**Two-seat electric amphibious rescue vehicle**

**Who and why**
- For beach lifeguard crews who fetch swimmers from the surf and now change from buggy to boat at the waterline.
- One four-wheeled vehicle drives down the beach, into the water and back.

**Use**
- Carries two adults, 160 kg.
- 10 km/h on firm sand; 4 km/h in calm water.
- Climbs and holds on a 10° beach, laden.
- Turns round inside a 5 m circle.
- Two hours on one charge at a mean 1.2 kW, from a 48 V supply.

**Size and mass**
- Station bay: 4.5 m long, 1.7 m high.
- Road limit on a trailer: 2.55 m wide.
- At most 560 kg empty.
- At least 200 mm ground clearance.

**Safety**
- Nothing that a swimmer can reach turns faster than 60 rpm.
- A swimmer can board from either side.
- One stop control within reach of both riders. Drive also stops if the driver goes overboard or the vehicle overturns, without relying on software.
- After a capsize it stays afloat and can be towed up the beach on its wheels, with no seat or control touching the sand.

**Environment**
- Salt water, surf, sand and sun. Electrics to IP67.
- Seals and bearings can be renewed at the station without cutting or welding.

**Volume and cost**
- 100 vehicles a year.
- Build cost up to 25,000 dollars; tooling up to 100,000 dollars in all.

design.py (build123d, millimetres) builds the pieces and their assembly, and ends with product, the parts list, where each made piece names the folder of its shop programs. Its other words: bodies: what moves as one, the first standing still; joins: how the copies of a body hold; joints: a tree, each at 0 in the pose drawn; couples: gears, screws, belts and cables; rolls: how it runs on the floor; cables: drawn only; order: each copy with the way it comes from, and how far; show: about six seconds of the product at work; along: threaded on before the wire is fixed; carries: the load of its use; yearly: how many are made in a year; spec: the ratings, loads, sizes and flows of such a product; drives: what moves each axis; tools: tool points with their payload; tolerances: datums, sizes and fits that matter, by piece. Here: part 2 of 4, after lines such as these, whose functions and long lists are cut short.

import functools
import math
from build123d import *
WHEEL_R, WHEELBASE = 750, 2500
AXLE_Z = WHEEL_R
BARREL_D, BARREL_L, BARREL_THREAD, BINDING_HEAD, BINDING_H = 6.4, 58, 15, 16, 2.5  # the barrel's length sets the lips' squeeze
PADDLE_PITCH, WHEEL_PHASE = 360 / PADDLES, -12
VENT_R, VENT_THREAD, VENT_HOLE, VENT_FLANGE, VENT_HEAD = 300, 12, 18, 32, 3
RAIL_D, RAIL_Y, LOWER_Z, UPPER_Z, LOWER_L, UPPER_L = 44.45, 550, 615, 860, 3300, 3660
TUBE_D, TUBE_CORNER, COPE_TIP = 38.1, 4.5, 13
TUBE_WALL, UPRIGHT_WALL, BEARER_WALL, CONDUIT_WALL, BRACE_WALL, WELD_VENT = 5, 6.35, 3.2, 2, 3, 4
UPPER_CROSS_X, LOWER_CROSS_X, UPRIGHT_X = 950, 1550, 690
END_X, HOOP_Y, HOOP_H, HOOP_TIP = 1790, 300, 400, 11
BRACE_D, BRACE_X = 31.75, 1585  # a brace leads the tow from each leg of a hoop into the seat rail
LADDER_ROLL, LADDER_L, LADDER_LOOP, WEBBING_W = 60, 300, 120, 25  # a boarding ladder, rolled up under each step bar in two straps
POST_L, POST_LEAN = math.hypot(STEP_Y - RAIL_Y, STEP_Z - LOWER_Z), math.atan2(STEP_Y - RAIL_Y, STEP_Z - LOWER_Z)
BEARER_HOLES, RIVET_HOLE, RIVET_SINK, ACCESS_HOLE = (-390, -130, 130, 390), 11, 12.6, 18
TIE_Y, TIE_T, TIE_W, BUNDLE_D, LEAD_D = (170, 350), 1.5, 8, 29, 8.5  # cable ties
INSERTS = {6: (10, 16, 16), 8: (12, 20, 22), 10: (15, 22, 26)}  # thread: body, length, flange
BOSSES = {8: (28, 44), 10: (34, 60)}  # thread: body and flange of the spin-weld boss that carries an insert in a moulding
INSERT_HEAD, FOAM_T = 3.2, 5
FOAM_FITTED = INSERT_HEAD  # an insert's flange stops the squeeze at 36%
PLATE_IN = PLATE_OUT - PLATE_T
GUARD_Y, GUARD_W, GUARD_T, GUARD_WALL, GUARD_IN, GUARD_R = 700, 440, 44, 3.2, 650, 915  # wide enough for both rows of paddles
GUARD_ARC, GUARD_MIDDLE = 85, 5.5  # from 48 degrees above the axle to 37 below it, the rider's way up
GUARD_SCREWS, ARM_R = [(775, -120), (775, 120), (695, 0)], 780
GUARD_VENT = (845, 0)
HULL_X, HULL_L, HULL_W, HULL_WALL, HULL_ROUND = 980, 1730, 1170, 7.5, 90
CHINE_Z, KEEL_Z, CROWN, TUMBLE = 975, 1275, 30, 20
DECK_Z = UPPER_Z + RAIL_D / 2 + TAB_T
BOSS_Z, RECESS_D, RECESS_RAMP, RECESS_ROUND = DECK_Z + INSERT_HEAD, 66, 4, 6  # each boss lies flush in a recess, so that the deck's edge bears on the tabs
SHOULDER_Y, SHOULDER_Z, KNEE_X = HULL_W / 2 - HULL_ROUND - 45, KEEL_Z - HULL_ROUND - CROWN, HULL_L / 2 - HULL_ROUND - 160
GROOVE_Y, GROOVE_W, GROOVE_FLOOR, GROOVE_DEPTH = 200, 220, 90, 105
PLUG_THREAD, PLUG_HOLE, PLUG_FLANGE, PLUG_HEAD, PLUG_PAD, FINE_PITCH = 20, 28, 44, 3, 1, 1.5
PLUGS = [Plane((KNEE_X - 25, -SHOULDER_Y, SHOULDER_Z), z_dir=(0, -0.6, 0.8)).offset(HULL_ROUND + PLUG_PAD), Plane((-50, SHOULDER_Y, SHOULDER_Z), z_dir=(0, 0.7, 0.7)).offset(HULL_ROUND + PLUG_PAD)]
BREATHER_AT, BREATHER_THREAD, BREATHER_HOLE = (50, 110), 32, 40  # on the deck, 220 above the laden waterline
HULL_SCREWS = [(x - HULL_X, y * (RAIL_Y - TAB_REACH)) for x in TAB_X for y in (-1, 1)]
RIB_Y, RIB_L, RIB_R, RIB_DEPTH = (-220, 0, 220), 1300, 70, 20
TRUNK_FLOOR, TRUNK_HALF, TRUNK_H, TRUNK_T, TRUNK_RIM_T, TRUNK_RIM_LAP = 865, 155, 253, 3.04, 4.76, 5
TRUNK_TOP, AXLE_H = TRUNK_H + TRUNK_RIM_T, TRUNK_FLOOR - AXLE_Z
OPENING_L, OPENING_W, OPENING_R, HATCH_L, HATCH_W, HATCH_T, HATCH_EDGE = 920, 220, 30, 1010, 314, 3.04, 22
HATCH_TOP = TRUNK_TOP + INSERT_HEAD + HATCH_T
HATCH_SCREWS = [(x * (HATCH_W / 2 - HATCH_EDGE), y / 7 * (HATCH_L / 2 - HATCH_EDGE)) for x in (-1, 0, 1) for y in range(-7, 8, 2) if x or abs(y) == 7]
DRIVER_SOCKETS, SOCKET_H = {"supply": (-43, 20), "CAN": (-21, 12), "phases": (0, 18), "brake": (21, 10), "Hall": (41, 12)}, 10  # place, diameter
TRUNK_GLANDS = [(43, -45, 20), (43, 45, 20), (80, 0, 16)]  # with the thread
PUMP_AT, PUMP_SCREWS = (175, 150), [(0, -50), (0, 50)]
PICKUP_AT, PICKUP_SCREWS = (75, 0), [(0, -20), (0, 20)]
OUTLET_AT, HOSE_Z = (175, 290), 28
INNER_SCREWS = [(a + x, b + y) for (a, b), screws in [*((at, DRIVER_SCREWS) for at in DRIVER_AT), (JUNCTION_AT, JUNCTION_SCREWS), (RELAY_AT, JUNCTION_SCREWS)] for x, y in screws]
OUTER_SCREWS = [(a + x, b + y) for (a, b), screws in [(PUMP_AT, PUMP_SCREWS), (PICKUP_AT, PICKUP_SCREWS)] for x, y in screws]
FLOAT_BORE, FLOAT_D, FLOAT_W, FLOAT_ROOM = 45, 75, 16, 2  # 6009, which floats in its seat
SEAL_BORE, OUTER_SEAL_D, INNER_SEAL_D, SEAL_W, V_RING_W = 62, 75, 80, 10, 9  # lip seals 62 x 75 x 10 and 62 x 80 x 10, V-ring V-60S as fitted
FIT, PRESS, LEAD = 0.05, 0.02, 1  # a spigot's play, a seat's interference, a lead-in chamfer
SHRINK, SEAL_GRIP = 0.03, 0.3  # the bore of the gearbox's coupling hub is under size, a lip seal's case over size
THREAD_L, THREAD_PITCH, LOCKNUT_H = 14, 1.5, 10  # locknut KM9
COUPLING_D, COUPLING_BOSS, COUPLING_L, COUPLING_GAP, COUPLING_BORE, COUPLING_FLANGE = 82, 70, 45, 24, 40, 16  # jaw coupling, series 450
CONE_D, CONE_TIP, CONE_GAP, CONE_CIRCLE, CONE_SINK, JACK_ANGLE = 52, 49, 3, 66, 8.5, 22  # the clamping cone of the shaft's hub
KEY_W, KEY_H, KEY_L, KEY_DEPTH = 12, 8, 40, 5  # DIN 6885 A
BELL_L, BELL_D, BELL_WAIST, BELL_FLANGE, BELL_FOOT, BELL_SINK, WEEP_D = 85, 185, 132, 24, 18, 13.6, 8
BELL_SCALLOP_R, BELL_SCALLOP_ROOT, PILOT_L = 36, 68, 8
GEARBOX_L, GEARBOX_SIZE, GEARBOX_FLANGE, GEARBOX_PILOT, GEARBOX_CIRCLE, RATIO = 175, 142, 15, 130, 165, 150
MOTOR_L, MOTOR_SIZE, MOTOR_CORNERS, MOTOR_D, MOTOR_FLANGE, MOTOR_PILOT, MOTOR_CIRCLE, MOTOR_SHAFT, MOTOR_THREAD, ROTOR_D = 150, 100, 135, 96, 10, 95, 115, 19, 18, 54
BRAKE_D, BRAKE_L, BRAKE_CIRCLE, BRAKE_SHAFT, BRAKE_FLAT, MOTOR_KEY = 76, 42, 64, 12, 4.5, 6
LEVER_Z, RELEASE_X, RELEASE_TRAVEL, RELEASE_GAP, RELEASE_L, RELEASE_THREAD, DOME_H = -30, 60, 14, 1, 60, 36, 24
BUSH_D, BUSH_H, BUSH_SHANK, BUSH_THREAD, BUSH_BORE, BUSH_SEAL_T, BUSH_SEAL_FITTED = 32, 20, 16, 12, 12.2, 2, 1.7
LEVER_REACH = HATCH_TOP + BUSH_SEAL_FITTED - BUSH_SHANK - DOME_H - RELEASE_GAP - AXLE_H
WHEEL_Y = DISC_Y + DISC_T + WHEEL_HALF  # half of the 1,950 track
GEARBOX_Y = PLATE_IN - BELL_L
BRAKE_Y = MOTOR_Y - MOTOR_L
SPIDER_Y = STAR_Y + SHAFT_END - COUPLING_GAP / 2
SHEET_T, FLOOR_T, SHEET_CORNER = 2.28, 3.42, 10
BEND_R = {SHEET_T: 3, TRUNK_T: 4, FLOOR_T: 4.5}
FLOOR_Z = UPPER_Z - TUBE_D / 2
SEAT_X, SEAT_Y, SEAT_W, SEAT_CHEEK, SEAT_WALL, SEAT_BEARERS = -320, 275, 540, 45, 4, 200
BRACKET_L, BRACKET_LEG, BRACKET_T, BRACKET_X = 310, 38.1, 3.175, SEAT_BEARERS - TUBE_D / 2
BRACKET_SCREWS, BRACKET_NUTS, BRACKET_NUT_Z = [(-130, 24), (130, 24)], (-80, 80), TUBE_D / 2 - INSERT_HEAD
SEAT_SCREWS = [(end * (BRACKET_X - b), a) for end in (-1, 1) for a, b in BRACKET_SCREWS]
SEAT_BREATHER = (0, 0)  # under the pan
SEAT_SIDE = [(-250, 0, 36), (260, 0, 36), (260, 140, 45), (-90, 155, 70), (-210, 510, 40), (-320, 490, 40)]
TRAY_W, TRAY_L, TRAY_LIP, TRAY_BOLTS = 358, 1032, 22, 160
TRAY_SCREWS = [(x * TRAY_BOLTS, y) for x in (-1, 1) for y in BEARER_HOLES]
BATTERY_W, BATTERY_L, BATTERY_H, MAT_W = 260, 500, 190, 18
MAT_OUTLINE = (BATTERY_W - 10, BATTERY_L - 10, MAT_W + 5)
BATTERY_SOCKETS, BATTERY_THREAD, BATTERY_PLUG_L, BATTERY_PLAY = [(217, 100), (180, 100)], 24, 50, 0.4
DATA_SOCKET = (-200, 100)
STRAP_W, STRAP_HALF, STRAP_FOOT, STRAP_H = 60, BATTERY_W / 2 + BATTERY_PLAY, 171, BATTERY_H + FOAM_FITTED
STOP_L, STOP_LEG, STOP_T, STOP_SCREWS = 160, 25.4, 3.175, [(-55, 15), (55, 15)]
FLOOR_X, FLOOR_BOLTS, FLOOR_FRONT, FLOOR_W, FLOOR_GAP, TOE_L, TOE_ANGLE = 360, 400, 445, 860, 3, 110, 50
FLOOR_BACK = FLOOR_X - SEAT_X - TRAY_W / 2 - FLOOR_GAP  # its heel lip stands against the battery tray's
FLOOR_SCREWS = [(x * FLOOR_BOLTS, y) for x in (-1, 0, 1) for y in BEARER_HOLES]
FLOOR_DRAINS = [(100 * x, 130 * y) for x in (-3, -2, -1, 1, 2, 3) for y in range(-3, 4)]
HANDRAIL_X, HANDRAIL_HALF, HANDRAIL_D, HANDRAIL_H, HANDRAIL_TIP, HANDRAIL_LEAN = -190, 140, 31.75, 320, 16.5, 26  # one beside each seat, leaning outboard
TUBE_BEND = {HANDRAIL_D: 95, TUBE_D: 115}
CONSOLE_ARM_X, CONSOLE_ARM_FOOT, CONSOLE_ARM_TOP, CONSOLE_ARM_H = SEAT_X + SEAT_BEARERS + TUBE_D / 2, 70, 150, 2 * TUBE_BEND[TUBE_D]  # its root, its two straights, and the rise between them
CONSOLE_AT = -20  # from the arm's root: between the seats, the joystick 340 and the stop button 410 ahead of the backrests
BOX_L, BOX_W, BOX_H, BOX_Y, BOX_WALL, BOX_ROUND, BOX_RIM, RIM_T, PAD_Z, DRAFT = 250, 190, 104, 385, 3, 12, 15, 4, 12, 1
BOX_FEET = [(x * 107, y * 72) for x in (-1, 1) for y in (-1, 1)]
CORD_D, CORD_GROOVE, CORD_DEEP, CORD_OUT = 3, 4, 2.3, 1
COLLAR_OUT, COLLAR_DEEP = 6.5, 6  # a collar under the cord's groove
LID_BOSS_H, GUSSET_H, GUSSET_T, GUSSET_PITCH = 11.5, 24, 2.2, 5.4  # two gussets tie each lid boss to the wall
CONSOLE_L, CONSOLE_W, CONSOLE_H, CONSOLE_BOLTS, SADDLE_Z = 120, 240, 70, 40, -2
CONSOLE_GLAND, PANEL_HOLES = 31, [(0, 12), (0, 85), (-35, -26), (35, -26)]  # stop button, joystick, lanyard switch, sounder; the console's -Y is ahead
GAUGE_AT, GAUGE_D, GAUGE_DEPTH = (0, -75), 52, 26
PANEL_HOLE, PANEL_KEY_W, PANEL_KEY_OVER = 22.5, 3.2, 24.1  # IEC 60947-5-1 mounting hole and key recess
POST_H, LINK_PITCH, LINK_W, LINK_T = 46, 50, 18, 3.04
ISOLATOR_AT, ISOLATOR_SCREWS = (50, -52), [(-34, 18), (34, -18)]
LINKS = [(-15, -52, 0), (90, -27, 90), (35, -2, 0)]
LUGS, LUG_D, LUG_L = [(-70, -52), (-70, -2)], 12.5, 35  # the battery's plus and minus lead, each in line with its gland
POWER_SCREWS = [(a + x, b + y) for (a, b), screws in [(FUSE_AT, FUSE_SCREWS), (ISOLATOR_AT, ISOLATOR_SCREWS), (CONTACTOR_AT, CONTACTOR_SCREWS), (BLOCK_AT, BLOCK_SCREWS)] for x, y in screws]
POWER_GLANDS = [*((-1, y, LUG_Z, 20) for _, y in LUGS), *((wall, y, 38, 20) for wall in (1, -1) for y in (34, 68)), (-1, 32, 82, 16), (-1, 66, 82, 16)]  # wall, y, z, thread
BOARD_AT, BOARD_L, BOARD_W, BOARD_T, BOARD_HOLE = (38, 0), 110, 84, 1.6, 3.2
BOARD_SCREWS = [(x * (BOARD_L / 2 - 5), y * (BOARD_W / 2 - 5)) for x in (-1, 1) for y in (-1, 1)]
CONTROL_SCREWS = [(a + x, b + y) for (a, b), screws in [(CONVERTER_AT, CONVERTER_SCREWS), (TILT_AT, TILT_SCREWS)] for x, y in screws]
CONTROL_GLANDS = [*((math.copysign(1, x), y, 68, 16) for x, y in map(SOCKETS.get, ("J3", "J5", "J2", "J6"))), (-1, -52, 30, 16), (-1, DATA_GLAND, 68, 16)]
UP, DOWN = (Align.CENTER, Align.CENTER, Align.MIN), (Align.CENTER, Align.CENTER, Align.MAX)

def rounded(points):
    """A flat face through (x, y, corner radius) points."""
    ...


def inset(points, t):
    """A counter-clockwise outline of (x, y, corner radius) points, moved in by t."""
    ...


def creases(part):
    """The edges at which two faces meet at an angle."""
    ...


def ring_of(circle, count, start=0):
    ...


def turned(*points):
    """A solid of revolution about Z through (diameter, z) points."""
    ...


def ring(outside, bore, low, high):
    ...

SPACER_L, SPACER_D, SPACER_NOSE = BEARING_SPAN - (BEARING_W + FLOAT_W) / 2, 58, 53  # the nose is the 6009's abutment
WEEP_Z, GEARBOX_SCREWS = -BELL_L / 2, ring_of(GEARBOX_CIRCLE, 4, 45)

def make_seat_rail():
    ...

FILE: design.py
@functools.cache
def guard_skin(t=0):
    """The splash guard's outside, moved in by t: a side wall and a curved roof. Z is the axle."""
    section = [(GUARD_IN, 0, 0), (GUARD_R, 0, 0), (GUARD_R, GUARD_W, 0), (GUARD_R - GUARD_T, GUARD_W, 0), (GUARD_R - GUARD_T, GUARD_T, 0), (GUARD_IN, GUARD_T, 0)]
    section = [(x, y, (18 - t, 40 - t, 18 - t, 18 - t, 16 + t, 18 - t)[k]) for k, (x, y, _) in enumerate(inset(section, t))]
    half = math.radians(GUARD_ARC / 2)
    with BuildPart() as p:
        with BuildSketch(Plane.XZ.rotated((0, 0, -90))):
            add(rounded(section))
        revolve(axis=Axis.Z, revolution_arc=180)
        for side in (-1, 1):
            split(bisect_by=Plane((0, 0, 0), z_dir=(math.sin(half), side * math.cos(half), 0)).offset(t))
        fillet(creases(p.part), 16 - t)
    return p.part


def make_splash_guard():
    with BuildPart() as p:
        add(guard_skin())
        add(guard_skin(GUARD_WALL), mode=Mode.SUBTRACT)
        with Locations(*GUARD_SCREWS):
            Cylinder(BOSSES[8][0] / 2, 4 * GUARD_WALL, mode=Mode.SUBTRACT)
        with Locations(GUARD_VENT):
            Cylinder(VENT_HOLE / 2, 4 * GUARD_WALL, mode=Mode.SUBTRACT)
    return p.part


# ---- Hulls


@functools.cache
def hull_skin(t=0):
    """The hull's outside, moved in by t: a crowned float with two grooves in its bottom and three stiffening its deck."""
    r = HULL_ROUND
    end, side, low, top = HULL_L / 2 - r, HULL_W / 2 - r, CHINE_Z - 100, KEEL_Z - r
    with BuildPart() as dome:
        with BuildSketch(Plane.XZ):
            half = [(end + 25, low), (end - 45, 1070), (KNEE_X, SHOULDER_Z), (KNEE_X - 65, top)]
            Polygon(*half, *[(-x, z) for x, z in half[::-1]], align=None)
        extrude(amount=HULL_W, both=True)
        with BuildSketch(Plane.YZ):
            half = [(side + 15, low), (SHOULDER_Y, SHOULDER_Z), (GROOVE_Y + 80, top)]
            Polygon(*half, *[(-y, z) for y, z in half[::-1]], align=None)
        extrude(amount=HULL_L, both=True, mode=Mode.INTERSECT)
        offset(amount=r - t, kind=Kind.ARC)
        split(bisect_by=Plane.XY.offset(CHINE_Z))
    with BuildPart() as rib:
        with BuildSketch():
            SlotCenterToCenter(RIB_L, 2 * (RIB_R + t))
            split(bisect_by=Plane.XZ)
        revolve(axis=Axis.X)
    with BuildPart() as pad:  # a flat for a drain socket's weld
        with BuildSketch(Plane.XZ):
            flat = PLUG_FLANGE / 2 + 6
            add(rounded([(0, -40, 0), *inset([(0, -40, 0), (flat + 30, -40, 0), (flat + 30, -24, 0), (flat, 0, 15), (0, 0, 0)], t)[1:4], (0, -t, 0)]))
        revolve(axis=Axis.Z)
    with BuildPart() as recess:
        with BuildSketch(Plane.XZ):
            outline = [(0, -2 * INSERT_HEAD, 0), (RECESS_D / 2 + 2 * RECESS_RAMP, -2 * INSERT_HEAD, 0), (RECESS_D / 2, 0, RECESS_ROUND), (0, 0, 0)]
            add(rounded([(max(x, 0), z, corner) for x, z, corner in inset(outline, -t)]))
        revolve(axis=Axis.Z)
    with BuildPart() as p:
        add(dome.part)
        extrude(dome.faces().sort_by(Axis.Z)[0], amount=CHINE_Z - DECK_Z - t, taper=TUMBLE)
        fillet(p.faces().sort_by(Axis.Z)[0].edges(), 20 - t)
        with BuildSketch(Plane.YZ):
            brim, floor = KEEL_Z + 40, KEEL_Z - GROOVE_DEPTH
            with Locations((-GROOVE_Y, 0), (GROOVE_Y, 0)):
                add(rounded(inset([(-GROOVE_FLOOR / 2, floor, 35), (GROOVE_FLOOR / 2, floor, 35), (GROOVE_W / 2, brim, 0), (-GROOVE_W / 2, brim, 0)], -t)))
        extrude(amount=HULL_L, both=True, mode=Mode.SUBTRACT)
        fillet([e for e in creases(p.part) if e.center().Z > CHINE_Z + 1], 30 - t)
        with Locations(*[(0, y, DECK_Z + RIB_DEPTH - RIB_R) for y in RIB_Y]):
            add(rib.part, mode=Mode.SUBTRACT)
        fillet([e for e in creases(p.part) if e.center().Z < CHINE_Z - 1], 24 - t)
        with Locations(*[(x, y, BOSS_Z) for x, y in HULL_SCREWS]):
            add(recess.part, mode=Mode.SUBTRACT)
        if t < RECESS_ROUND:  # deeper in the wall, this round has run out to an edge
            fillet([e for e in creases(p.part) if e.center().Z < CHINE_Z - 1], RECESS_ROUND - t)
        with Locations(*PLUGS):
            add(pad.part)
    return p.part


def make_hull():
    with BuildPart() as p:
        add(hull_skin())
        add(hull_skin(HULL_WALL), mode=Mode.SUBTRACT)
        with Locations(*[(x, y, BOSS_Z) for x, y in HULL_SCREWS]):
            Cylinder(BOSSES[10][0] / 2, 4 * HULL_WALL, mode=Mode.SUBTRACT)
        with Locations((*BREATHER_AT, DECK_Z)):
            Cylinder(BREATHER_HOLE / 2, 4 * HULL_WALL, mode=Mode.SUBTRACT)
        with Locations(*PLUGS):
            Cylinder(PLUG_HOLE / 2, 4 * HULL_WALL, mode=Mode.SUBTRACT)
    return p.part


# ---- Motor trunks; each piece's Z is the rider's "up", and its +X points away from the riders

TRUNK_LINE = [(-TRUNK_HALF, TRUNK_H), (-TRUNK_HALF, 0), (TRUNK_HALF, 0), (TRUNK_HALF, TRUNK_H)]
INNER_WALL, OUTER_WALL = (Plane((end * (TRUNK_HALF - TRUNK_T), 0, 0), x_dir=(0, 0, 1), z_dir=(-end, 0, 0)).location for end in (-1, 1))
INNER_HOLES = [(h, y, 5.5) for h, y in INNER_SCREWS] + [(h, y, size + 0.5) for h, y, size in TRUNK_GLANDS]
OUTER_HOLES = [(h, y, 5.5) for h, y in OUTER_SCREWS] + [(*OUTLET_AT, 20.5)]


def make_motor_trunk():
    """The dry room of one axle's two drives, and the heat plate of their drivers: a trough that is seal welded to both axle plates"""
    with BuildPart() as p:
        add(folded(TRUNK_LINE, 2 * PLATE_IN, TRUNK_T, corner=0))
        for wall, holes in ((INNER_WALL, INNER_HOLES), (OUTER_WALL, OUTER_HOLES)):
            for h, y, d in holes:
                with Locations(wall * Pos(h, y)):
                    Cylinder(d / 2, 4 * TRUNK_T, mode=Mode.SUBTRACT)
    return p.part


def make_trunk_rim():
    with BuildPart() as p:
        with BuildSketch():
            Rectangle(2 * (TRUNK_HALF + TRUNK_RIM_LAP), 2 * PLATE_IN)
            RectangleRounded(OPENING_W, OPENING_L, OPENING_R, mode=Mode.SUBTRACT)
            with Locations(*HATCH_SCREWS):
                Circle(INSERTS[6][0] / 2, mode=Mode.SUBTRACT)
        extrude(amount=TRUNK_RIM_T)
    return p.part


def make_hatch():
    with BuildPart() as p:
        with BuildSketch():
            RectangleRounded(HATCH_W, HATCH_L, HATCH_EDGE)
            with Locations(*HATCH_SCREWS):
                Circle(8 / 2, mode=Mode.SUBTRACT)
            with Locations(*[(side * RELEASE_X, side * (BRAKE_Y + LEVER_Z)) for side in (-1, 1)]):
                Circle(20.5 / 2, mode=Mode.SUBTRACT)
        extrude(amount=HATCH_T)
    return p.part


def make_hatch_gasket():
    with BuildPart() as p:
        with BuildSketch():
            RectangleRounded(HATCH_W, HATCH_L, HATCH_EDGE)
            RectangleRounded(OPENING_W + 4, OPENING_L + 4, OPENING_R, mode=Mode.SUBTRACT)
            with Locations(*HATCH_SCREWS):
                Circle(INSERTS[6][2] / 2 + 1, mode=Mode.SUBTRACT)
        extrude(amount=FOAM_T)
    return p.part


# ---- The rider's side; each piece's Z is the rider's "up"


@functools.cache
def seat_skin(t=0):
    """The seat's outside, moved in by t: pan and back in one, dished between two cheeks."""
    with BuildPart() as dish:
        with BuildSketch(Plane.XZ):
            add(rounded(inset([(-130, 80, 80), (400, 105, 0), (400, 700, 0), (-295, 700, 0)], -t)))
        extrude(amount=SEAT_W / 2 - SEAT_CHEEK + t, both=True)
        fillet(dish.edges().filter_by(lambda e: abs(e.center().Y) > 1 and e.center().X < 390 and e.center().Z < 690), 45 + t)
    with BuildPart() as p:
        with BuildSketch(Plane.XZ):
            add(rounded(inset(SEAT_SIDE, t)))
        extrude(amount=SEAT_W / 2 - t, both=True)
        fillet(creases(p.part), 20 - t)
        add(dish.part, mode=Mode.SUBTRACT)
        fillet(creases(p.part), 20 - t)
    return p.part


def make_seat():
    with BuildPart() as p:
        add(seat_skin())
        add(seat_skin(SEAT_WALL), mode=Mode.SUBTRACT)
        with Locations(*SEAT_SCREWS):
            Cylinder(BOSSES[8][0] / 2, 4 * SEAT_WALL, mode=Mode.SUBTRACT)
        with Locations(SEAT_BREATHER):
            Cylinder(BREATHER_HOLE / 2, 4 * SEAT_WALL, mode=Mode.SUBTRACT)
    return p.part


def angle_bar(leg, t, length):
    with BuildPart() as p:
        with BuildSketch(Plane.YZ):
            Rectangle(leg, t, align=(Align.MIN, Align.MIN))
            Rectangle(t, leg, align=(Align.MIN, Align.MIN))
        extrude(amount=length / 2, both=True)
    return p.part


def make_seat_bracket():
    """Screwed under the seat on the bench; its upright leg lies against a seat bearer."""
    with BuildPart() as p:
        add(angle_bar(BRACKET_LEG, BRACKET_T, BRACKET_L))
        with Locations(*BRACKET_SCREWS):
            Hole(11 / 2)
        with Locations(*[Location((x, 0, BRACKET_NUT_Z), (90, 0, 0)) for x in BRACKET_NUTS]):
            CounterSinkHole(RIVET_HOLE / 2, RIVET_SINK / 2, 2 * BRACKET_T, 90)
    return p.part


def folded(line, width, t=SHEET_T, corner=SHEET_CORNER):
    """Sheet folded along a line of (x, z) points on its underside, with the same radius inside each bend, and round corners."""
    under = [(x, z, 0) for x, z in line]
    for k in range(1, len(line) - 1):
        a, b, c = (Vector(line[k + i]) for i in (-1, 0, 1))
        under[k] = (*line[k], BEND_R[t] + t * ((b - a).cross(c - b).Z > 0))
    over = [under[0], *(inset(under[k - 1:k + 2], t)[1] for k in range(1, len(line) - 1)), under[-1]]
    for k, (a, b) in ((0, line[:2]), (-1, line[-2:])):
        way = (Vector(b) - Vector(a)).normalized()
        over[k] = (line[k][0] - way.Y * t, line[k][1] + way.X * t, 0)
    with BuildPart() as p:
        with BuildSketch(Plane.XZ):
            add(rounded(under + over[::-1]))
        extrude(amount=width / 2, both=True)
        if corner:
            fillet(p.edges().filter_by(lambda e: abs(e.length - t) < 0.001), corner)
    return p.part


TRAY_LINE = [(-TRAY_W / 2, TRAY_LIP), (-TRAY_W / 2, 0), (TRAY_W / 2, 0), (TRAY_W / 2, TRAY_LIP)]
STRAP_LINE = [(-STRAP_FOOT, 0), (-STRAP_HALF, 0), (-STRAP_HALF, STRAP_H), (STRAP_HALF, STRAP_H), (STRAP_HALF, 0), (STRAP_FOOT, 0)]
FLOOR_LINE = [(-FLOOR_BACK, TRAY_LIP), (-FLOOR_BACK, 0), (FLOOR_FRONT, 0), (FLOOR_FRONT + TOE_L * math.cos(math.radians(TOE_ANGLE)), TOE_L * math.sin(math.radians(TOE_ANGLE)))]
TRAY_FEET = [(x, side * BOX_Y + y) for side in (1, -1) for x, y in BOX_FEET] + [(x, side * (BATTERY_L / 2 + BATTERY_PLAY + y)) for side in (1, -1) for x, y in STOP_SCREWS]


def make_battery_tray():
    with BuildPart() as p:
        add(folded(TRAY_LINE, TRAY_L))
        with Locations(*TRAY_SCREWS):
            Hole(9 / 2)
        with Locations(*TRAY_FEET):
            Hole(7 / 2)
    return p.part


def make_battery_strap():
    with BuildPart() as p:
        add(folded(STRAP_LINE, STRAP_W))
        with GridLocations(2 * TRAY_BOLTS, 0, 2, 1):
            Hole(9 / 2)
    return p.part


def make_battery_stop():
    with BuildPart() as p:
        add(angle_bar(STOP_LEG, STOP_T, STOP_L))
        with Locations(*STOP_SCREWS):
            Hole(7 / 2)
    return p.part


def make_battery_mat():
    """A foam frame that presses the battery into its straps with three times its weight."""
    with BuildPart() as p:
        with BuildSketch():
            RectangleRounded(*MAT_OUTLINE)
            offset(amount=-MAT_W, mode=Mode.SUBTRACT)
        extrude(amount=FOAM_T)
    return p.part


def floor_holes():
    with BuildSketch() as s:
        with Locations(*FLOOR_SCREWS):
            Circle(9 / 2)
        with Locations(*FLOOR_DRAINS):
            Circle(7 / 2)  # too small for a finger
    return s.sketch


def make_footboard():
    with BuildPart() as p:
        add(folded(FLOOR_LINE, FLOOR_W, FLOOR_T))
        extrude(floor_holes(), amount=FLOOR_T, mode=Mode.SUBTRACT)
    return p.part


def lid_bosses(length, width):
    """Each with its +X pointing away from the wall, which is 9 behind it."""
    x, y = length / 2 + 3, width / 2 + 3
    places = [(a * x, b * y, a, b) for a in (-1, 1) for b in (-1, 1)] + [(0, b * (y + 6), 0, b) for b in (-1, 1)] + [(a * (x + 6), 0, a, 0) for a in (-1, 1)]
    return [Plane((u, v, 0), x_dir=(a, b, 0)) for u, v, a, b in places]


def lid_screws(length, width):
    return [(boss.origin.X, boss.origin.Y) for boss in lid_bosses(length, width)]


def boss_gusset():
    """From under the rim, at z = 0, it runs out into the wall."""
    with BuildPart() as p:
        for depth, reach in ((RIM_T - 1, 14), (GUSSET_H, 0.8)):
            with BuildSketch(Plane((-11, 0, -depth))):
                Rectangle(reach, GUSSET_T - depth * math.tan(math.radians(DRAFT)) * 1.2, align=(Align.MIN, Align.CENTER))
        loft()
    return p.part


def tub(length, width, height, t=0):
    """A box's drafted outside, moved in by t."""
    with BuildPart() as p:
        with BuildSketch(Plane.XY.offset(height)):
            RectangleRounded(length - 2 * t, width - 2 * t, BOX_ROUND - t)
        extrude(amount=t - height, taper=DRAFT)
        fillet(p.faces().sort_by(Axis.Z)[0].edges(), 1.5 * BOX_WALL - t)
    return p.part


def enclosure(length, width, height):
    """An open moulded box whose rim takes a sealing cord and the lid's inserts."""
    rib = boss_gusset()
    with BuildPart() as p:
        add(tub(length, width, height))
        with BuildSketch(Plane.XY.offset(height)):
            RectangleRounded(length + 2 * BOX_RIM, width + 2 * BOX_RIM, BOX_ROUND + BOX_RIM)
        extrude(amount=-RIM_T, taper=DRAFT)
        with BuildSketch(Plane.XY.offset(height)):
            RectangleRounded(length + 2 * COLLAR_OUT, width + 2 * COLLAR_OUT, BOX_ROUND + COLLAR_OUT)
        extrude(amount=-COLLAR_DEEP, taper=DRAFT)
        fillet(p.faces().filter_by(Axis.Z).filter_by_position(Axis.Z, height - COLLAR_DEEP - 0.1, height - COLLAR_DEEP + 0.1)[0].inner_wires()[0].edges(), BOX_WALL / 2)
        with Locations(*[boss.offset(height) for boss in lid_bosses(length, width)]):
            with GridLocations(0, GUSSET_PITCH, 1, 2):
                add(rib)
        add(tub(length, width, height, BOX_WALL), mode=Mode.SUBTRACT)
        with BuildSketch(Plane.XY.offset(height)):
            for out, mode in ((CORD_OUT + CORD_GROOVE / 2, Mode.ADD), (CORD_OUT - CORD_GROOVE / 2, Mode.SUBTRACT)):
                RectangleRounded(length + 2 * out, width + 2 * out, BOX_ROUND + out, mode=mode)
        extrude(amount=-CORD_DEEP, mode=Mode.SUBTRACT)
        fillet(p.edges().filter_by_position(Axis.Z, height - CORD_DEEP - 0.1, height - CORD_DEEP + 0.1), 0.6)
        with Locations(*[(x, y, height) for x, y in lid_screws(length, width)]):
            Cone(4.8, 5, LID_BOSS_H, align=DOWN)
            Cylinder(5 / 2, 9, align=DOWN, mode=Mode.SUBTRACT)
    return p.part


def on_wall(half, height, z):
    """How far out a box's wall stands at that height."""
    return half - (height - z) * math.tan(math.radians(DRAFT))


def gland_place(wall, y, z):
    return Location((wall * on_wall(BOX_L / 2, BOX_H, z), y, z), (0, wall * (90 + DRAFT), 0))


CONSOLE_ENTRY = Location((0, -on_wall(CONSOLE_W / 2, CONSOLE_H, CONSOLE_GLAND), CONSOLE_GLAND), (90 + DRAFT, 0, 0))
POWER_HOLES, CONTROL_HOLES = ([(gland_place(wall, y, z), size + 0.5) for wall, y, z, size in glands] for glands in (POWER_GLANDS, CONTROL_GLANDS))
CONSOLE_HOLES = [(CONSOLE_ENTRY, 16.5)]


def deck_box(*pads):
    """An enclosure with blind bosses for the tray's screws, and pads (pilot hole, places) for what it carries."""
    with BuildPart() as p:
        add(enclosure(BOX_L, BOX_W, BOX_H))
        with Locations(*BOX_FEET):
            Cone(7, 6.8, PAD_Z - 0.5, align=UP)
            Cylinder(7 / 2, 9, align=UP, mode=Mode.SUBTRACT)
        for pilot, places in pads:
            with Locations(*places):
                Cone(pilot / 2 + 2.7, pilot / 2 + 2.5, PAD_Z, align=UP)
            with Locations(*[(x, y, PAD_Z) for x, y in places]):
                Cylinder(pilot / 2, min(PAD_Z - 2.2, 3.8 * pilot), align=DOWN, mode=Mode.SUBTRACT)
    return p.part


def power_box_moulding():
    return deck_box((3.4, POWER_SCREWS))


def control_box_moulding():
    return deck_box((3.4, CONTROL_SCREWS), (2.3, [(BOARD_AT[0] + x, BOARD_AT[1] + y) for x, y in BOARD_SCREWS]))


def console_moulding():
    """Four ribs and two bosses sit astride the console arm."""
    with BuildPart() as p:
        add(enclosure(CONSOLE_L, CONSOLE_W, CONSOLE_H))
        with BuildSketch():
            with Locations(*[(0, side * CONSOLE_BOLTS + y) for side in (-1, 1) for y in (-14, 14)]):
                Rectangle(TUBE_D, 2.4)
        extrude(amount=-9, taper=DRAFT)
        with GridLocations(0, 2 * CONSOLE_BOLTS, 1, 2):
            Cone(6.8, 7, 4, align=DOWN)
            Cone(7, 6.8, PAD_Z - 2, align=UP)
        with Locations((0, 0, SADDLE_Z - TUBE_D / 2)):
            Cylinder(TUBE_D / 2, CONSOLE_W, rotation=(90, 0, 0), mode=Mode.SUBTRACT)
        with GridLocations(0, 2 * CONSOLE_BOLTS, 1, 2):
            Cylinder(7 / 2, 15, mode=Mode.SUBTRACT)
    return p.part


def with_glands(moulding, holes):
    with BuildPart() as p:
        add(moulding)
        for place, d in holes:
            with Locations(place):
                Cylinder(d / 2, 3 * BOX_WALL, mode=Mode.SUBTRACT)
    return p.part


def make_power_box():
    return with_glands(power_box_moulding(), POWER_HOLES)


def make_control_box():
    return with_glands(control_box_moulding(), CONTROL_HOLES)


def make_console():
    return with_glands(console_moulding(), CONSOLE_HOLES)


def lid(length, width, hole=0, places=()):
    with BuildPart() as p:
        with BuildSketch():
            RectangleRounded(length + 2 * BOX_RIM, width + 2 * BOX_RIM, BOX_ROUND + BOX_RIM)
            with Locations(*lid_screws(length, width)):
                Circle(4.8 / 2, mode=Mode.SUBTRACT)
            if places:
                with Locations(*places):
                    Circle(hole / 2, mode=Mode.SUBTRACT)
        extrude(amount=HATCH_T)
    return p.part


def make_power_box_lid():
    return lid(BOX_L, BOX_W, 32, [ISOLATOR_AT])


def make_control_box_lid():
    return lid(BOX_L, BOX_W)


JOYSTICK = Pos(*PANEL_HOLES[1]) * Rot(0, 0, -90)  # its key points ahead


def make_console_panel():
    with BuildPart() as p:
        add(lid(CONSOLE_L, CONSOLE_W, PANEL_HOLE, PANEL_HOLES))
        with BuildSketch():
            with Locations(JOYSTICK):
                RectangleRounded(PANEL_KEY_OVER - PANEL_HOLE / 2, PANEL_KEY_W, 0.4, align=(Align.MIN, Align.CENTER))
            with Locations(GAUGE_AT):
                Circle((GAUGE_D + 0.5) / 2)  # the marine 52 mm instrument hole
        extrude(amount=HATCH_T, mode=Mode.SUBTRACT)
    return p.part

def make_bus_bar():
    with BuildPart() as p:
        with BuildSketch():
            SlotCenterToCenter(LINK_PITCH, LINK_W)
            with GridLocations(LINK_PITCH, 0, 2, 1):
                Circle(7 / 2, mode=Mode.SUBTRACT)
        extrude(amount=LINK_T)
    return p.part


def make_controller_board():
    with BuildPart() as p:
        with BuildSketch():
            Rectangle(BOARD_L, BOARD_W)
            with Locations(*BOARD_SCREWS):
                Circle(BOARD_HOLE / 2, mode=Mode.SUBTRACT)
        extrude(amount=BOARD_T)
    return p.part


# ---- Bought parts, to their catalogue sizes


def socket_head(size, length, head, key):
    """A screw from its head's outline, with the hexagon socket."""
    height = head[-1][1]
    with BuildPart() as p:
        add(turned((0, -length), (size - min(1.2, size / 4), -length), (size, 0.6 - length), (size, 0), *head, (0, height)))
        with BuildSketch(Plane.XY.offset(height)):
            RegularPolygon(key / 2, 6, major_radius=False)
        extrude(amount=-0.55 * height, mode=Mode.SUBTRACT)
    return p.part


def cap_screw(size, length):  # ISO 4762
    d, key = {4: (7, 3), 6: (10, 5), 8: (13, 6), 10: (16, 8), 12: (18, 10)}[size]
    return socket_head(size, length, [(d, 0), (d, 0.9 * size), (0.89 * d, size)], key)


def button_screw(size, length):  # ISO 7380
    d, key = {4: (7.6, 2.5), 5: (9.5, 3), 6: (10.5, 4), 8: (14, 5), 10: (17.5, 6)}[size]
    return socket_head(size, length, [(d, 0), (d, 0.08 * size), (0.9 * d, 0.22 * size), (0.42 * d, 0.55 * size)], key)


def sunk_screw(size, length):  # ISO 10642
    head, sink = 2.24 * size, 0.62 * size
    with BuildPart() as p:
        add(turned((0, -length), (size - 1.2, -length), (size, 0.6 - length), (size, -sink), (head, 0), (0, 0)))
        with BuildSketch():
            RegularPolygon(size / 3, 6, major_radius=False)
        extrude(amount=-0.55 * sink, mode=Mode.SUBTRACT)
    return p.part


BINDING_OUTLINE = [(BINDING_HEAD, 0), (BINDING_HEAD, 1), (BINDING_HEAD - 5, BINDING_H)]


def binding_barrel():
    with BuildPart() as p:
        add(socket_head(BARREL_D, BARREL_L, BINDING_OUTLINE, 3))
        with Locations((0, 0, -BARREL_L)):
            Cylinder(5 / 2, BARREL_THREAD, align=UP, mode=Mode.SUBTRACT)
    return p.part


def vent_plug():
    return socket_head(VENT_THREAD, VENT_THREAD, [(20, 0), (20, 5), (16, 7)], 6)


def breather_plug():
    return socket_head(BREATHER_THREAD, 12, [(44, 0), (44, 10), (38, 14)], 14)


def thumb_screw():
    """M12, under a rosette knob."""
    with BuildPart() as p:
        add(turned((0, -RELEASE_L), (10.8, -RELEASE_L), (12, 0.6 - RELEASE_L), (12, 0), (38, 0), (38, 12), (34, 14), (0, 14)))
        with PolarLocations(22, 8):
            Cylinder(5.5, 14, align=UP, mode=Mode.SUBTRACT)
    return p.part


def dome_nut():  # DIN 1587 M12
    with BuildPart() as p:
        add(nut(12, 18, 9.6))
        add(turned((0, 0), (18, 0), (21.6, 1.5), (21.6, 8.1), (18, 9.6), (0, 9.6)), mode=Mode.INTERSECT)
        with BuildSketch(Plane.XZ):
            add(rounded([(0, 9.6, 0), (17.1 / 2, 9.6, 0), (17.1 / 2, DOME_H, 8.25), (0, DOME_H, 0)]))
        revolve(axis=Axis.Z)
        Cylinder(12 / 2, 14.4, align=UP, mode=Mode.SUBTRACT)
    return p.part


def grease_nipple():  # DIN 71412 A
    with BuildPart() as p:
        add(turned((0, -5.5), (6, -5.5), (6, 3), (4.6, 4.5), (4.6, 6), (6.5, 8), (4.5, 10.5), (0, 10.5)))
        add(nut(6, 7, 3))
    return p.part


def tapping_screw(size, length):
    d, h = {2.9: (5.5, 2.4), 4.2: (8, 3.5)}[size]
    return turned((0, -length), (0.2 * size, -length), (size, 0.8 * size - length), (size, 0), (d, 0), (d, 0.58 * h), (0.65 * d, h), (0, h))


def nut(size, flats, height, collar=0):
    with BuildPart() as p:
        with BuildSketch():
            RegularPolygon(flats / 2, 6, major_radius=False)
        extrude(amount=height)
        if collar:
            Cylinder(0.45 * flats, height + collar, align=UP)
        Hole(size / 2)
    return p.part


def sealed_insert(size):
    """A closed-end insert or rivet nut; its flange stands on z = 0."""
    body, length, flange = INSERTS[size]
    return turned((0, -length), (body, -length), (body, 0), (flange, 0), (flange, INSERT_HEAD), (size, INSERT_HEAD), (size, 1.5 - length), (0, 1.5 - length))


def weld_boss(size):
    """HDPE, moulded round its insert; it is spun into a hole until its flange has welded to the wall."""
    (body, flange), (core, length, head) = BOSSES[size], INSERTS[size]
    return turned((0, -length - 3), (body, -length - 3), (body, 0), (flange, 0), (flange, INSERT_HEAD), (head, INSERT_HEAD), (head, 0), (core, 0), (core, -length), (0, -length))


GLAND_CABLE = {16: 8, 20: 12}


def gland(size):
    with BuildPart() as p:
        add(turned((GLAND_CABLE[size], -10), (size, -10), (size, 7), (size + 4, 7), (size + 4, 19), (size - 2, 25), (GLAND_CABLE[size], 25)))
        add(nut(size, size + 4, 4))
    return p.part


def tube_plug(d):
    """Its soft ribs are 3% larger than the tube's bore."""
    ribs, hollow = 1.03 * (d - 2 * TUBE_WALL), d - 18
    return turned((hollow, -15), (ribs - 2, -15), (ribs, -13), (ribs, 0), (d, 0), (d - 4, 4), (0, 4), (0, 0), (hollow, 0))


def conduit_bush():
    ribs = 1.03 * (TUBE_D - 2 * CONDUIT_WALL)
    return turned((BUNDLE_D, -15), (ribs - 2, -15), (ribs, -13), (ribs, 0), (TUBE_D - 0.5, 0), (TUBE_D - 0.5, 3), (BUNDLE_D + 4, 3), (BUNDLE_D, 1))


def cable_tie(tube_d, cable_d, width=TIE_W):
    """A figure of eight: one loop round a tube along Z, the other round cables that run along it."""
    with BuildPart() as p:
        add(ring(tube_d + 2 * TIE_T, tube_d, -width / 2, width / 2))
        with Locations(((tube_d + cable_d) / 2 + TIE_T, 0, 0)):
            add(ring(cable_d + 1.8 * TIE_T, cable_d, -width / 2, width / 2))
    return p.part


def boarding_ladder():
    """Rolled up; between its straps, which squeeze it, it lies against the step bar."""
    end, middle, bulge = LADDER_L / 2, LADDER_LOOP - 20, LADDER_ROLL + 2 * TIE_T
    return turned((0, -end), (LADDER_ROLL, -end), (LADDER_ROLL, -middle), (bulge, -middle), (bulge, middle), (LADDER_ROLL, middle), (LADDER_ROLL, end), (0, end))


def plug_socket(thread, body, flange, head):
    """A threaded HDPE fitting, spin-welded into a thin wall."""
    return turned((thread, head - min(thread, 20)), (body, head - min(thread, 20)), (body, 0), (flange, 0), (flange, head), (thread, head))


def bearing_outer(bore, d, width):
    """With its balls and seals, which run in the inner ring's track."""
    land, rib = d - 0.225 * (d - bore), bore + 0.3 * (d - bore) + 0.2
    track = [(rib, 0.7 * width), (rib - 3, 0.6 * width), (rib - 3, 0.4 * width), (rib, 0.3 * width)]
    return turned((rib, 1), (land, 1), (land, 0), (d - 2, 0), (d, 1), (d, width - 1), (d - 2, width), (land, width), (land, width - 1), (rib, width - 1), *track)


def bearing_inner(bore, d, width):
    rib = bore + 0.3 * (d - bore)
    track = [(rib, 0.3 * width), (rib - 3, 0.4 * width), (rib - 3, 0.6 * width), (rib, 0.7 * width)]
    return turned((bore + 2.2, 0), (rib, 0), *track, (rib, width), (bore + 2.2, width), (bore, width - 1.1), (bore, 1.1))


def lip_seal(d):
    """Its back stands on z = 0; its lip and open side face +Z."""
    return turned((d + SEAL_GRIP, 0), (d + SEAL_GRIP, SEAL_W), (d - 3, SEAL_W), (d - 3, 2), (SEAL_BORE + 5, 2), (SEAL_BORE + 5, SEAL_W - 1), (SEAL_BORE + 3, SEAL_W - 1), (SEAL_BORE - 0.4, SEAL_W - 3), (SEAL_BORE + 3, 0))


def v_ring():
    return turned(*[(SEAL_BORE + d, z) for d, z in ((-1.5, 3), (3, 3), (9, -0.3), (11, -0.3), (6, 4), (10, 4), (10, V_RING_W), (-1.5, V_RING_W))])


def locknut():
    with BuildPart() as p:
        add(turned((FLOAT_BORE, 0), (65, 0), (65, 7), (SPACER_NOSE + 1, LOCKNUT_H), (FLOAT_BORE, LOCKNUT_H)))
        with PolarLocations(65 / 2, 4):
            Box(5, 6, 30, mode=Mode.SUBTRACT)
    return p.part


def key():
    with BuildPart() as p:
        with BuildSketch(Plane.YZ):
            SlotOverall(KEY_L, KEY_W, rotation=90)
        extrude(amount=KEY_H)
    return p.part


def jaws(angles, length):
    """Four claws of a coupling hub for each angle."""
    with BuildPart() as p:
        with BuildSketch():
            with Locations(*[Rot(0, 0, a + 90 * k) for a in angles for k in range(4)]):
                Polygon((21, -4), (44, -11), (44, 11), (21, 4), align=None)
            Circle(COUPLING_D / 2, mode=Mode.INTERSECT)
        extrude(amount=length)
    return p.part


def coupling_hub(root, tip, bore):
    """The claws stand on z = 0; their chamfers find the spider. Its boss runs from one diameter to the other."""
    with BuildPart() as p:
        add(turned((0, 0), (COUPLING_D, 0), (COUPLING_D, -COUPLING_FLANGE), (root, -COUPLING_FLANGE), (root, -COUPLING_FLANGE - CONE_GAP), (tip, -COUPLING_L), (0, -COUPLING_L)))
        add(jaws([45], COUPLING_GAP - 3))
        chamfer(p.edges().group_by(Axis.Z)[-1], 2)
        Hole(bore / 2)
        Box(COUPLING_BORE / 2 + 3.3, KEY_W, COUPLING_L, align=(Align.MIN, Align.CENTER, Align.MAX), mode=Mode.SUBTRACT)
    return p.part


CONE_SCREWS = ring_of(CONE_CIRCLE, 4)


def clamping_hub():
    """It slides on by hand, and four screws draw a ring up its slit cone. Two jacking threads in the same face push the ring off again."""
    with BuildPart() as p:
        add(coupling_hub(CONE_D, CONE_TIP, COUPLING_BORE))
        with Locations(*CONE_SCREWS):
            CounterBoreHole(9 / 2, 14 / 2, CONE_SINK, COUPLING_FLANGE)
        with Locations(*ring_of(CONE_CIRCLE, 2, JACK_ANGLE)):
            Hole(6 / 2)
        with Locations((0, 0, -COUPLING_FLANGE)):
            Box(1.5, COUPLING_D, COUPLING_L, align=DOWN, mode=Mode.SUBTRACT)
    return p.part


def clamping_ring():
    with BuildPart() as p:
        add(turned((CONE_TIP, -COUPLING_L), (COUPLING_D, -COUPLING_L), (COUPLING_D, -COUPLING_FLANGE - CONE_GAP), (CONE_D, -COUPLING_FLANGE - CONE_GAP)))
        with Locations(*[(x, y, -COUPLING_L) for x, y in CONE_SCREWS]):
            Hole(8 / 2)
    return p.part


def coupling_spider():
    with BuildPart() as p:
        add(ring(COUPLING_D - 1, 34, 0, COUPLING_GAP))
        add(jaws([0, 45], COUPLING_GAP), mode=Mode.SUBTRACT)
    return p.part


def square_flange(size, corners, low, high):
    with BuildPart() as p:
        with BuildSketch(Plane.XY.offset(low)):
            Rectangle(size, size)
            Circle(corners / 2, mode=Mode.INTERSECT)
        extrude(amount=high - low)
    return p.part


GEARBOX_NECK, GEARBOX_STAGE, GEARBOX_ROOM = 25 - GEARBOX_L, 75 - GEARBOX_L, 55 - GEARBOX_L


def gearbox_housing():
    with BuildPart() as p:
        add(turned((0, GEARBOX_NECK), (GEARBOX_SIZE - 3, GEARBOX_NECK), (GEARBOX_SIZE - 3, 0), (GEARBOX_PILOT - FIT, 0), (GEARBOX_PILOT - FIT, PILOT_L), (0, PILOT_L)))
        add(square_flange(GEARBOX_SIZE, BELL_D, -GEARBOX_FLANGE, 0))
        add(square_flange(MOTOR_SIZE, MOTOR_CORNERS, -GEARBOX_L, GEARBOX_NECK))
        add(turned((0, PILOT_L), (50.2, PILOT_L), (50.2, -20), (102, -20), (102, GEARBOX_ROOM), (45.2, GEARBOX_ROOM), (45.2, 4 - GEARBOX_L), (MOTOR_PILOT, 4 - GEARBOX_L), (MOTOR_PILOT, -GEARBOX_L), (0, -GEARBOX_L)), mode=Mode.SUBTRACT)
        with Locations(*GEARBOX_SCREWS):
            Hole(11 / 2)
        with Locations(*[(x, y, -GEARBOX_L) for x, y in ring_of(MOTOR_CIRCLE, 4, 45)]):
            Cylinder(8 / 2, MOTOR_THREAD, align=UP, mode=Mode.SUBTRACT)
    return p.part


def gearbox_output():
    shoulder = SPIDER_Y - COUPLING_GAP / 2 - COUPLING_L - GEARBOX_Y
    tip = shoulder + COUPLING_L
    with BuildPart() as p:
        add(turned((0, GEARBOX_STAGE), (100, GEARBOX_STAGE), (100, -20.1), (50, -20.1), (50, shoulder), (COUPLING_BORE + PRESS, shoulder), (COUPLING_BORE + PRESS, tip - LEAD), (COUPLING_BORE - 2 * LEAD, tip), (0, tip)))
        with Locations((COUPLING_BORE / 2 - KEY_DEPTH, 0, shoulder + COUPLING_L / 2)):
            add(key())
    return p.part


def gearbox_input():
    mouth = 6 - GEARBOX_L
    with BuildPart() as p:
        add(turned((0, GEARBOX_STAGE - 0.2), (60, GEARBOX_STAGE - 0.2), (60, GEARBOX_ROOM + 0.1), (45, GEARBOX_ROOM + 0.1), (45, mouth), (MOTOR_SHAFT, mouth), (MOTOR_SHAFT, mouth + 31), (0, mouth + 31)))
        with Locations((0, 0, mouth)):
            Box(MOTOR_SHAFT / 2 + 2.8, MOTOR_KEY, 31, align=(Align.MIN, Align.CENTER, Align.MIN), mode=Mode.SUBTRACT)
    return p.part


MOTOR_LEADS, ROTOR_END, PHASE_SOCKET = (-MOTOR_D / 2 - 20, 35 - MOTOR_L), 35 - MOTOR_L, MOTOR_D / 2 + 11


def motor_stator():
    with BuildPart() as p:
        add(turned((0, -MOTOR_L), (MOTOR_D, -MOTOR_L), (MOTOR_D, 0), (MOTOR_PILOT - FIT, 0), (MOTOR_PILOT - FIT, 3), (0, 3)))
        add(square_flange(MOTOR_SIZE, MOTOR_CORNERS, -MOTOR_FLANGE, 0))
        with Locations((0, *MOTOR_LEADS)):
            Box(36, 28, 40, align=(Align.CENTER, Align.MIN, Align.CENTER))
            Cylinder(12 / 2, 2 * SOCKET_H, rotation=(90, 0, 0))  # keyed sockets for the Hall lead and the phases
        with Locations((0, -PHASE_SOCKET, MOTOR_LEADS[1] + 20)):
            Cylinder(16 / 2, SOCKET_H, align=UP)
        add(turned((0, 3), (20.2, 3), (20.2, -25), (ROTOR_D + 1, -25), (ROTOR_D + 1, ROTOR_END), (BRAKE_SHAFT + 0.2, ROTOR_END), (BRAKE_SHAFT + 0.2, -MOTOR_L), (0, -MOTOR_L)), mode=Mode.SUBTRACT)
        with PolarLocations(MOTOR_CIRCLE / 2, 4, start_angle=45):
            Hole(9 / 2)
        with Locations(*[(x, y, -MOTOR_L) for x, y in ring_of(BRAKE_CIRCLE, 3, 30)]):
            Cylinder(4 / 2, 11, align=UP, mode=Mode.SUBTRACT)
    return p.part


def motor_rotor():
    """A key drives the gearbox, and a flat on the rear shaft the brake's disc."""
    with BuildPart() as p:
        add(turned((0, 35), (MOTOR_SHAFT - 1, 35), (MOTOR_SHAFT, 34.5), (MOTOR_SHAFT, 4), (20, 4), (20, -25.1), (ROTOR_D, -25.1), (ROTOR_D, ROTOR_END + 0.1), (BRAKE_SHAFT, ROTOR_END + 0.1), (BRAKE_SHAFT, -MOTOR_L - 22), (0, -MOTOR_L - 22)))
        with BuildSketch(Plane.YZ):
            with Locations((0, 20)):
                SlotOverall(25, MOTOR_KEY, rotation=90)
        extrude(amount=MOTOR_SHAFT / 2 + 2.5)
        with Locations((BRAKE_FLAT, 0, -MOTOR_L - 2)):
            Box(BRAKE_SHAFT, BRAKE_SHAFT, 22, align=(Align.MIN, Align.CENTER, Align.MAX), mode=Mode.SUBTRACT)
    return p.part


def brake_disc():
    with BuildPart() as p:
        with BuildSketch(Plane.XY.offset(-16)):
            Circle(BRAKE_SHAFT / 2)
            split(bisect_by=Plane.YZ.offset(BRAKE_FLAT), keep=Keep.BOTTOM)
        bore = extrude(amount=10, mode=Mode.PRIVATE)
        add(turned((0, -16), (50, -16), (50, -6), (0, -6)))
        add(bore, mode=Mode.SUBTRACT)
    return p.part


def brake_body():
    with BuildPart() as p:
        add(turned((14, 0), (BRAKE_D, 0), (BRAKE_D, -BRAKE_L), (0, -BRAKE_L), (0, -24), (14, -24), (14, -16.1), (52, -16.1), (52, -5.9), (14, -5.9)))
        with BuildSketch(Plane.XY.offset(LEVER_Z)):  # the release lever swivels 13 degrees about the axle; it is drawn fast, with the brake on
            add(rounded([(4, -30, 0), (RELEASE_X - 12, 2 - LEVER_REACH, 0), (RELEASE_X + 4, 2 - LEVER_REACH, 0), (24, -24, 0)]))
        extrude(amount=2.5, both=True)
        with Locations((RELEASE_X, -LEVER_REACH, LEVER_Z)):
            Box(36, 5, 20, align=(Align.CENTER, Align.MIN, Align.CENTER))
        with PolarLocations(BRAKE_CIRCLE / 2, 3, start_angle=30):
            Hole(4.5 / 2)
    return p.part


def potted(length, width, height, screws, sockets=()):
    """A sealed unit with blind M5 threads in its base, and keyed sockets (x, y, diameter) on its face."""
    with BuildPart() as p:
        with BuildSketch():
            RectangleRounded(length, width, 6)
        extrude(amount=height)
        with Locations(*screws):
            Cylinder(5 / 2, 12, align=UP, mode=Mode.SUBTRACT)
        for x, y, d in sockets:
            with Locations((x, y, height)):
                Cylinder(d / 2, SOCKET_H, align=UP)
    return p.part


def bilge_pump():
    with BuildPart() as p:
        add(potted(60, 130, 36, PUMP_SCREWS))
        with Locations((0, 0, 40)):
            Cylinder(24, 120, rotation=(90, 0, 0))
    return p.part


def bilge_pickup():
    """A suction pipe with a strainer at the trunk's floor."""
    reach = PICKUP_AT[0] - TRUNK_T - 4
    with BuildPart() as p:
        add(potted(40, 60, 42, PICKUP_SCREWS))
        with Locations(Location((0, 0, HOSE_Z), (0, -90, 0))):
            add(turned((12, 20), (16, 20), (16, reach - 25), (40, reach - 20), (40, reach), (12, reach)))
    return p.part


def bilge_outlet():
    with BuildPart() as p:
        add(turned((12, -14), (20, -14), (20, 0), (32, 0), (32, 4), (24, 4), (24, HOSE_Z + 12), (0, HOSE_Z + 12), (0, HOSE_Z), (12, HOSE_Z)))
        with Locations((0, -20, HOSE_Z)):
            Cylinder(6, 20, rotation=(90, 0, 0))
    return p.part


def footed(base, screws, body, posts=()):
    """An electrical unit on a base with screw holes; posts are its tapped M6 terminals."""
    with BuildPart() as p:
        Box(*base, 4, align=UP)
        with Locations(*screws):
            Hole(4.8 / 2)
        add(body)
        for x, y in posts:
            with Locations((x, y, POST_H)):
                Cylinder(7, 16, align=DOWN)
                Cylinder(6 / 2, 12, align=DOWN, mode=Mode.SUBTRACT)
    return p.part


FUSE_POSTS, ISOLATOR_POSTS, CONTACTOR_POSTS, BLOCK_POSTS = [(-15, 0), (15, 0)], [(-40, 0), (40, 0)], [(-15, 0), (15, 0)], [(-40, -36), (40, -36)]


def isolator():
    shoulder = BOX_H - PAD_Z - FOAM_FITTED
    with BuildPart() as switch:
        Box(100, 22, 36, align=UP)
        add(turned((0, 0), (46, 0), (46, shoulder), (31, shoulder), (31, shoulder + 13), (0, shoulder + 13)))
        Box(28, 9, shoulder + 33, align=UP)
    return footed((100, 48), ISOLATOR_SCREWS, switch.part, ISOLATOR_POSTS)


def battery():
    with BuildPart() as p:
        with BuildSketch():
            RectangleRounded(BATTERY_W, BATTERY_L, 12)
        extrude(amount=BATTERY_H)
        fillet(p.faces().sort_by(Axis.Z)[-1].edges(), 5)
        with Locations(*[(-BATTERY_W / 2, y, z) for y, z in BATTERY_SOCKETS]):
            Cylinder(BATTERY_THREAD / 2, 24, rotation=(0, 90, 0))  # insulating sockets, the contacts deep inside
        with Locations((-BATTERY_W / 2, *DATA_SOCKET)):
            Cylinder(12 / 2, 2 * SOCKET_H, rotation=(0, 90, 0))  # keyed M12 socket of its CAN lead
        with Locations((BATTERY_W / 2, 0, BATTERY_SOCKETS[0][1])):
            Cylinder(18, 30, rotation=(0, 90, 0))  # capped charging socket
    return p.part


def battery_plug():
    return turned((BATTERY_THREAD, 0), (32, 0), (32, 16), (24, 20), (20, BATTERY_PLUG_L), (0, BATTERY_PLUG_L), (0, 13), (BATTERY_THREAD, 13))


def cable_lug():
    """Its barrel points along -X."""
    with BuildPart() as p:
        with BuildSketch():
            with Locations((-4, 0)):
                SlotCenterToCenter(8, 17)
            Circle(6.4 / 2, mode=Mode.SUBTRACT)
        extrude(amount=LINK_T)
        with Locations(Location((-11, 0, LUG_D / 2), (0, -90, 0))):
            Cylinder(LUG_D / 2, LUG_L - 11, align=UP)
    return p.part


def panel_device(*head):
    """A 22 mm panel device under the given head."""
    return turned((0, -48), (21, -48), (21, -14), (22, -14), (22, 0), *head, (0, head[-1][1]))


def joystick():
    with BuildPart() as p:
        add(panel_device((44, 0), (44, 6), (30, 18), (12, 34), (12, 50), (26, 60), (28, 80), (18, 90)))
        Box(PANEL_KEY_OVER - PANEL_HOLE / 2 - 0.4, PANEL_KEY_W - 0.2, HATCH_T - 0.5, align=(Align.MIN, Align.CENTER, Align.MAX))  # its key
    return p.part


def gauge():
    return turned((0, -GAUGE_DEPTH), (GAUGE_D, -GAUGE_DEPTH), (GAUGE_D, 0), (60, 0), (60, 3), (56, 6), (48, 6), (48, 4), (0, 4))


def sealing_cord(length, width):
    with BuildSketch() as loop:
        RectangleRounded(length + 2 * CORD_OUT, width + 2 * CORD_OUT, BOX_ROUND + CORD_OUT)
    path = loop.sketch.face().outer_wire()
    with BuildPart() as p:
        with BuildSketch(Plane(path @ 0, z_dir=path % 0)):
            Circle(CORD_D / 2)
        sweep(path=path)
    return p.part


# ---- Places

FLIP = Rot(180, 0, 0)
SIDES = (-1, 1)
CORNERS = {"front near": (1, -1), "front far": (1, 1), "rear near": (-1, -1), "rear far": (-1, 1)}


def outboard(x, side, z):
    """Z points outboard on that side, and Y up."""
    return Location(Plane((x, 0, z), x_dir=(-side, 0, 0), z_dir=(0, side, 0)))


AXLES = [outboard(end * WHEELBASE / 2, side, AXLE_Z) for end, side in CORNERS.values()]
FLOATS = [axle * Pos(0, 0, WHEEL_Y) * Rot(0, 0, WHEEL_PHASE) for axle in AXLES]
GUARDS = [axle * Pos(0, 0, GUARD_Y) * Rot(0, 0, -GUARD_MIDDLE if end == side else 180 + GUARD_MIDDLE) for axle, (end, side) in zip(AXLES, CORNERS.values())]
HULLS = [Pos(HULL_X, 0, 0), Rot(0, 0, 180) * Pos(HULL_X, 0, 0)]
TRUNKS = [Rot(0, 0, turn) * Pos(WHEELBASE / 2, 0, TRUNK_FLOOR) * FLIP for turn in (0, 180)]
INNER_WALLS, OUTER_WALLS = ([trunk * wall for trunk in TRUNKS] for wall in (INNER_WALL, OUTER_WALL))
RELEASES = [axle * Location((RELEASE_X, AXLE_H - HATCH_TOP - BUSH_SEAL_FITTED, BRAKE_Y + LEVER_Z), (90, 0, 0)) for axle in AXLES]
BRACES = [Location(Plane((end * END_X, side * HOOP_Y, LOWER_Z), x_dir=(end * (BRACE_X - END_X), side * (RAIL_Y - HOOP_Y), 0), z_dir=(0, 0, end * side))) for end, side in CORNERS.values()]
SEATS = [Pos(SEAT_X, side * SEAT_Y, LOWER_Z - TUBE_D / 2) * FLIP for side in SIDES]
BRACKETS = [seat * Location(Plane((end * BRACKET_X, 0, -INSERT_HEAD), x_dir=(0, -end, 0), z_dir=(0, 0, -1))) for seat in SEATS for end in SIDES]
BRACKET_JOINTS = [bracket * Location((x, 0, BRACKET_NUT_Z), (90, 0, 0)) for bracket in BRACKETS for x in BRACKET_NUTS]
TRAY = Pos(SEAT_X, 0, FLOOR_Z) * FLIP
FLOOR = Pos(FLOOR_X, 0, FLOOR_Z) * FLIP
ON_TRAY = TRAY * Pos(0, 0, SHEET_T)
BATTERY = ON_TRAY * Pos(0, 0, FOAM_FITTED)
STOPS = [ON_TRAY * Rot(0, 0, turn) * Pos(0, BATTERY_L / 2 + BATTERY_PLAY, 0) for turn in (0, 180)]
POWER, CONTROL = ON_TRAY * Pos(0, BOX_Y, 0), ON_TRAY * Pos(0, -BOX_Y, 0)
BOARD = CONTROL * Pos(*BOARD_AT, PAD_Z)
HANDRAILS = [Pos(HANDRAIL_X, side * RAIL_Y, LOWER_Z) * Rot(180 + side * HANDRAIL_LEAN, 0, 90) for side in SIDES]
CONSOLE_ARM = Pos(CONSOLE_ARM_X, 0, LOWER_Z) * FLIP
CONSOLE = CONSOLE_ARM * Pos(CONSOLE_AT, 0, CONSOLE_ARM_H + TUBE_D / 2 - SADDLE_Z) * Rot(0, 0, 90)
ARM_TIES = [Plane((CONSOLE_ARM_FOOT - 2 * TIE_W, 0, 0), x_dir=(0, 0, -1), z_dir=(1, 0, 0)), Plane((CONSOLE_ARM_FOOT + TUBE_BEND[TUBE_D], 0, CONSOLE_ARM_H / 2), x_dir=(1, 0, 0))]
PANEL = CONSOLE * Pos(0, 0, CONSOLE_H + HATCH_T)
LIDS = [(POWER, BOX_L, BOX_W, BOX_H), (CONTROL, BOX_L, BOX_W, BOX_H), (CONSOLE, CONSOLE_L, CONSOLE_W, CONSOLE_H)]
LID_SCREWS = [box * Pos(x, y, height) for box, length, width, height in LIDS for x, y in lid_screws(length, width)]
LINK_PLACES = [POWER * Pos(x, y, PAD_Z + POST_H) * Rot(0, 0, a) for x, y, a in LINKS]
CROSSMEMBERS = [(end * x, z) for end in SIDES for x, z in ((UPPER_CROSS_X, UPPER_Z), (LOWER_CROSS_X, LOWER_Z), (END_X, UPPER_Z))]
BEARERS = [(SEAT_X + k * TRAY_BOLTS, UPPER_Z) for k in SIDES] + [(FLOOR_X + k * FLOOR_BOLTS, UPPER_Z) for k in (-1, 0, 1)]
# Each gland: its place, its thread, the wall's thickness, and the copy that it sits in.
GLANDS = [(wall * Pos(h, y, -TRUNK_T) * FLIP, size, TRUNK_T, f"Motor trunk-{k + 1}") for k, wall in enumerate(INNER_WALLS) for h, y, size in TRUNK_GLANDS]
GLANDS += [(box * gland_place(wall, y, z), size, BOX_WALL, name) for box, name, glands in ((POWER, "Power box-1", POWER_GLANDS), (CONTROL, "Control box-1", CONTROL_GLANDS)) for wall, y, z, size in glands]
GLANDS += [(CONSOLE * CONSOLE_ENTRY, 16, BOX_WALL, "Console-1")]


def from_rail(x, side, z, way):
    """A coped tube that leaves a rail's axis in that way."""
    return Location(Plane((x, side * RAIL_Y, z), x_dir=way, z_dir=(1, 0, 0)))


def post_way(side):
    return (0, side * math.sin(POST_LEAN), math.cos(POST_LEAN))


def gusset_way(side):
    return (0, side * math.cos(POST_LEAN), -math.sin(POST_LEAN))


def on_axles(y, piece, points=((0, 0),), turn=Rot(0, 0, 0)):
    return [axle * Pos(a, b, y) * turn * piece for axle in AXLES for a, b in points]


def at(places, points, z, piece, turn=Rot(0, 0, 0)):
    return [place * Pos(x, y, z) * turn * piece for place in places for x, y in points]


def each(places, piece):
    return [place * piece for place in places]


if __name__ == "__main__":
    assembly = Compound(children=[
        *each([Rot(0, 0, turn) * Pos(0, -RAIL_Y, LOWER_Z) for turn in (0, 180)], make_seat_rail()),  # Seat rail
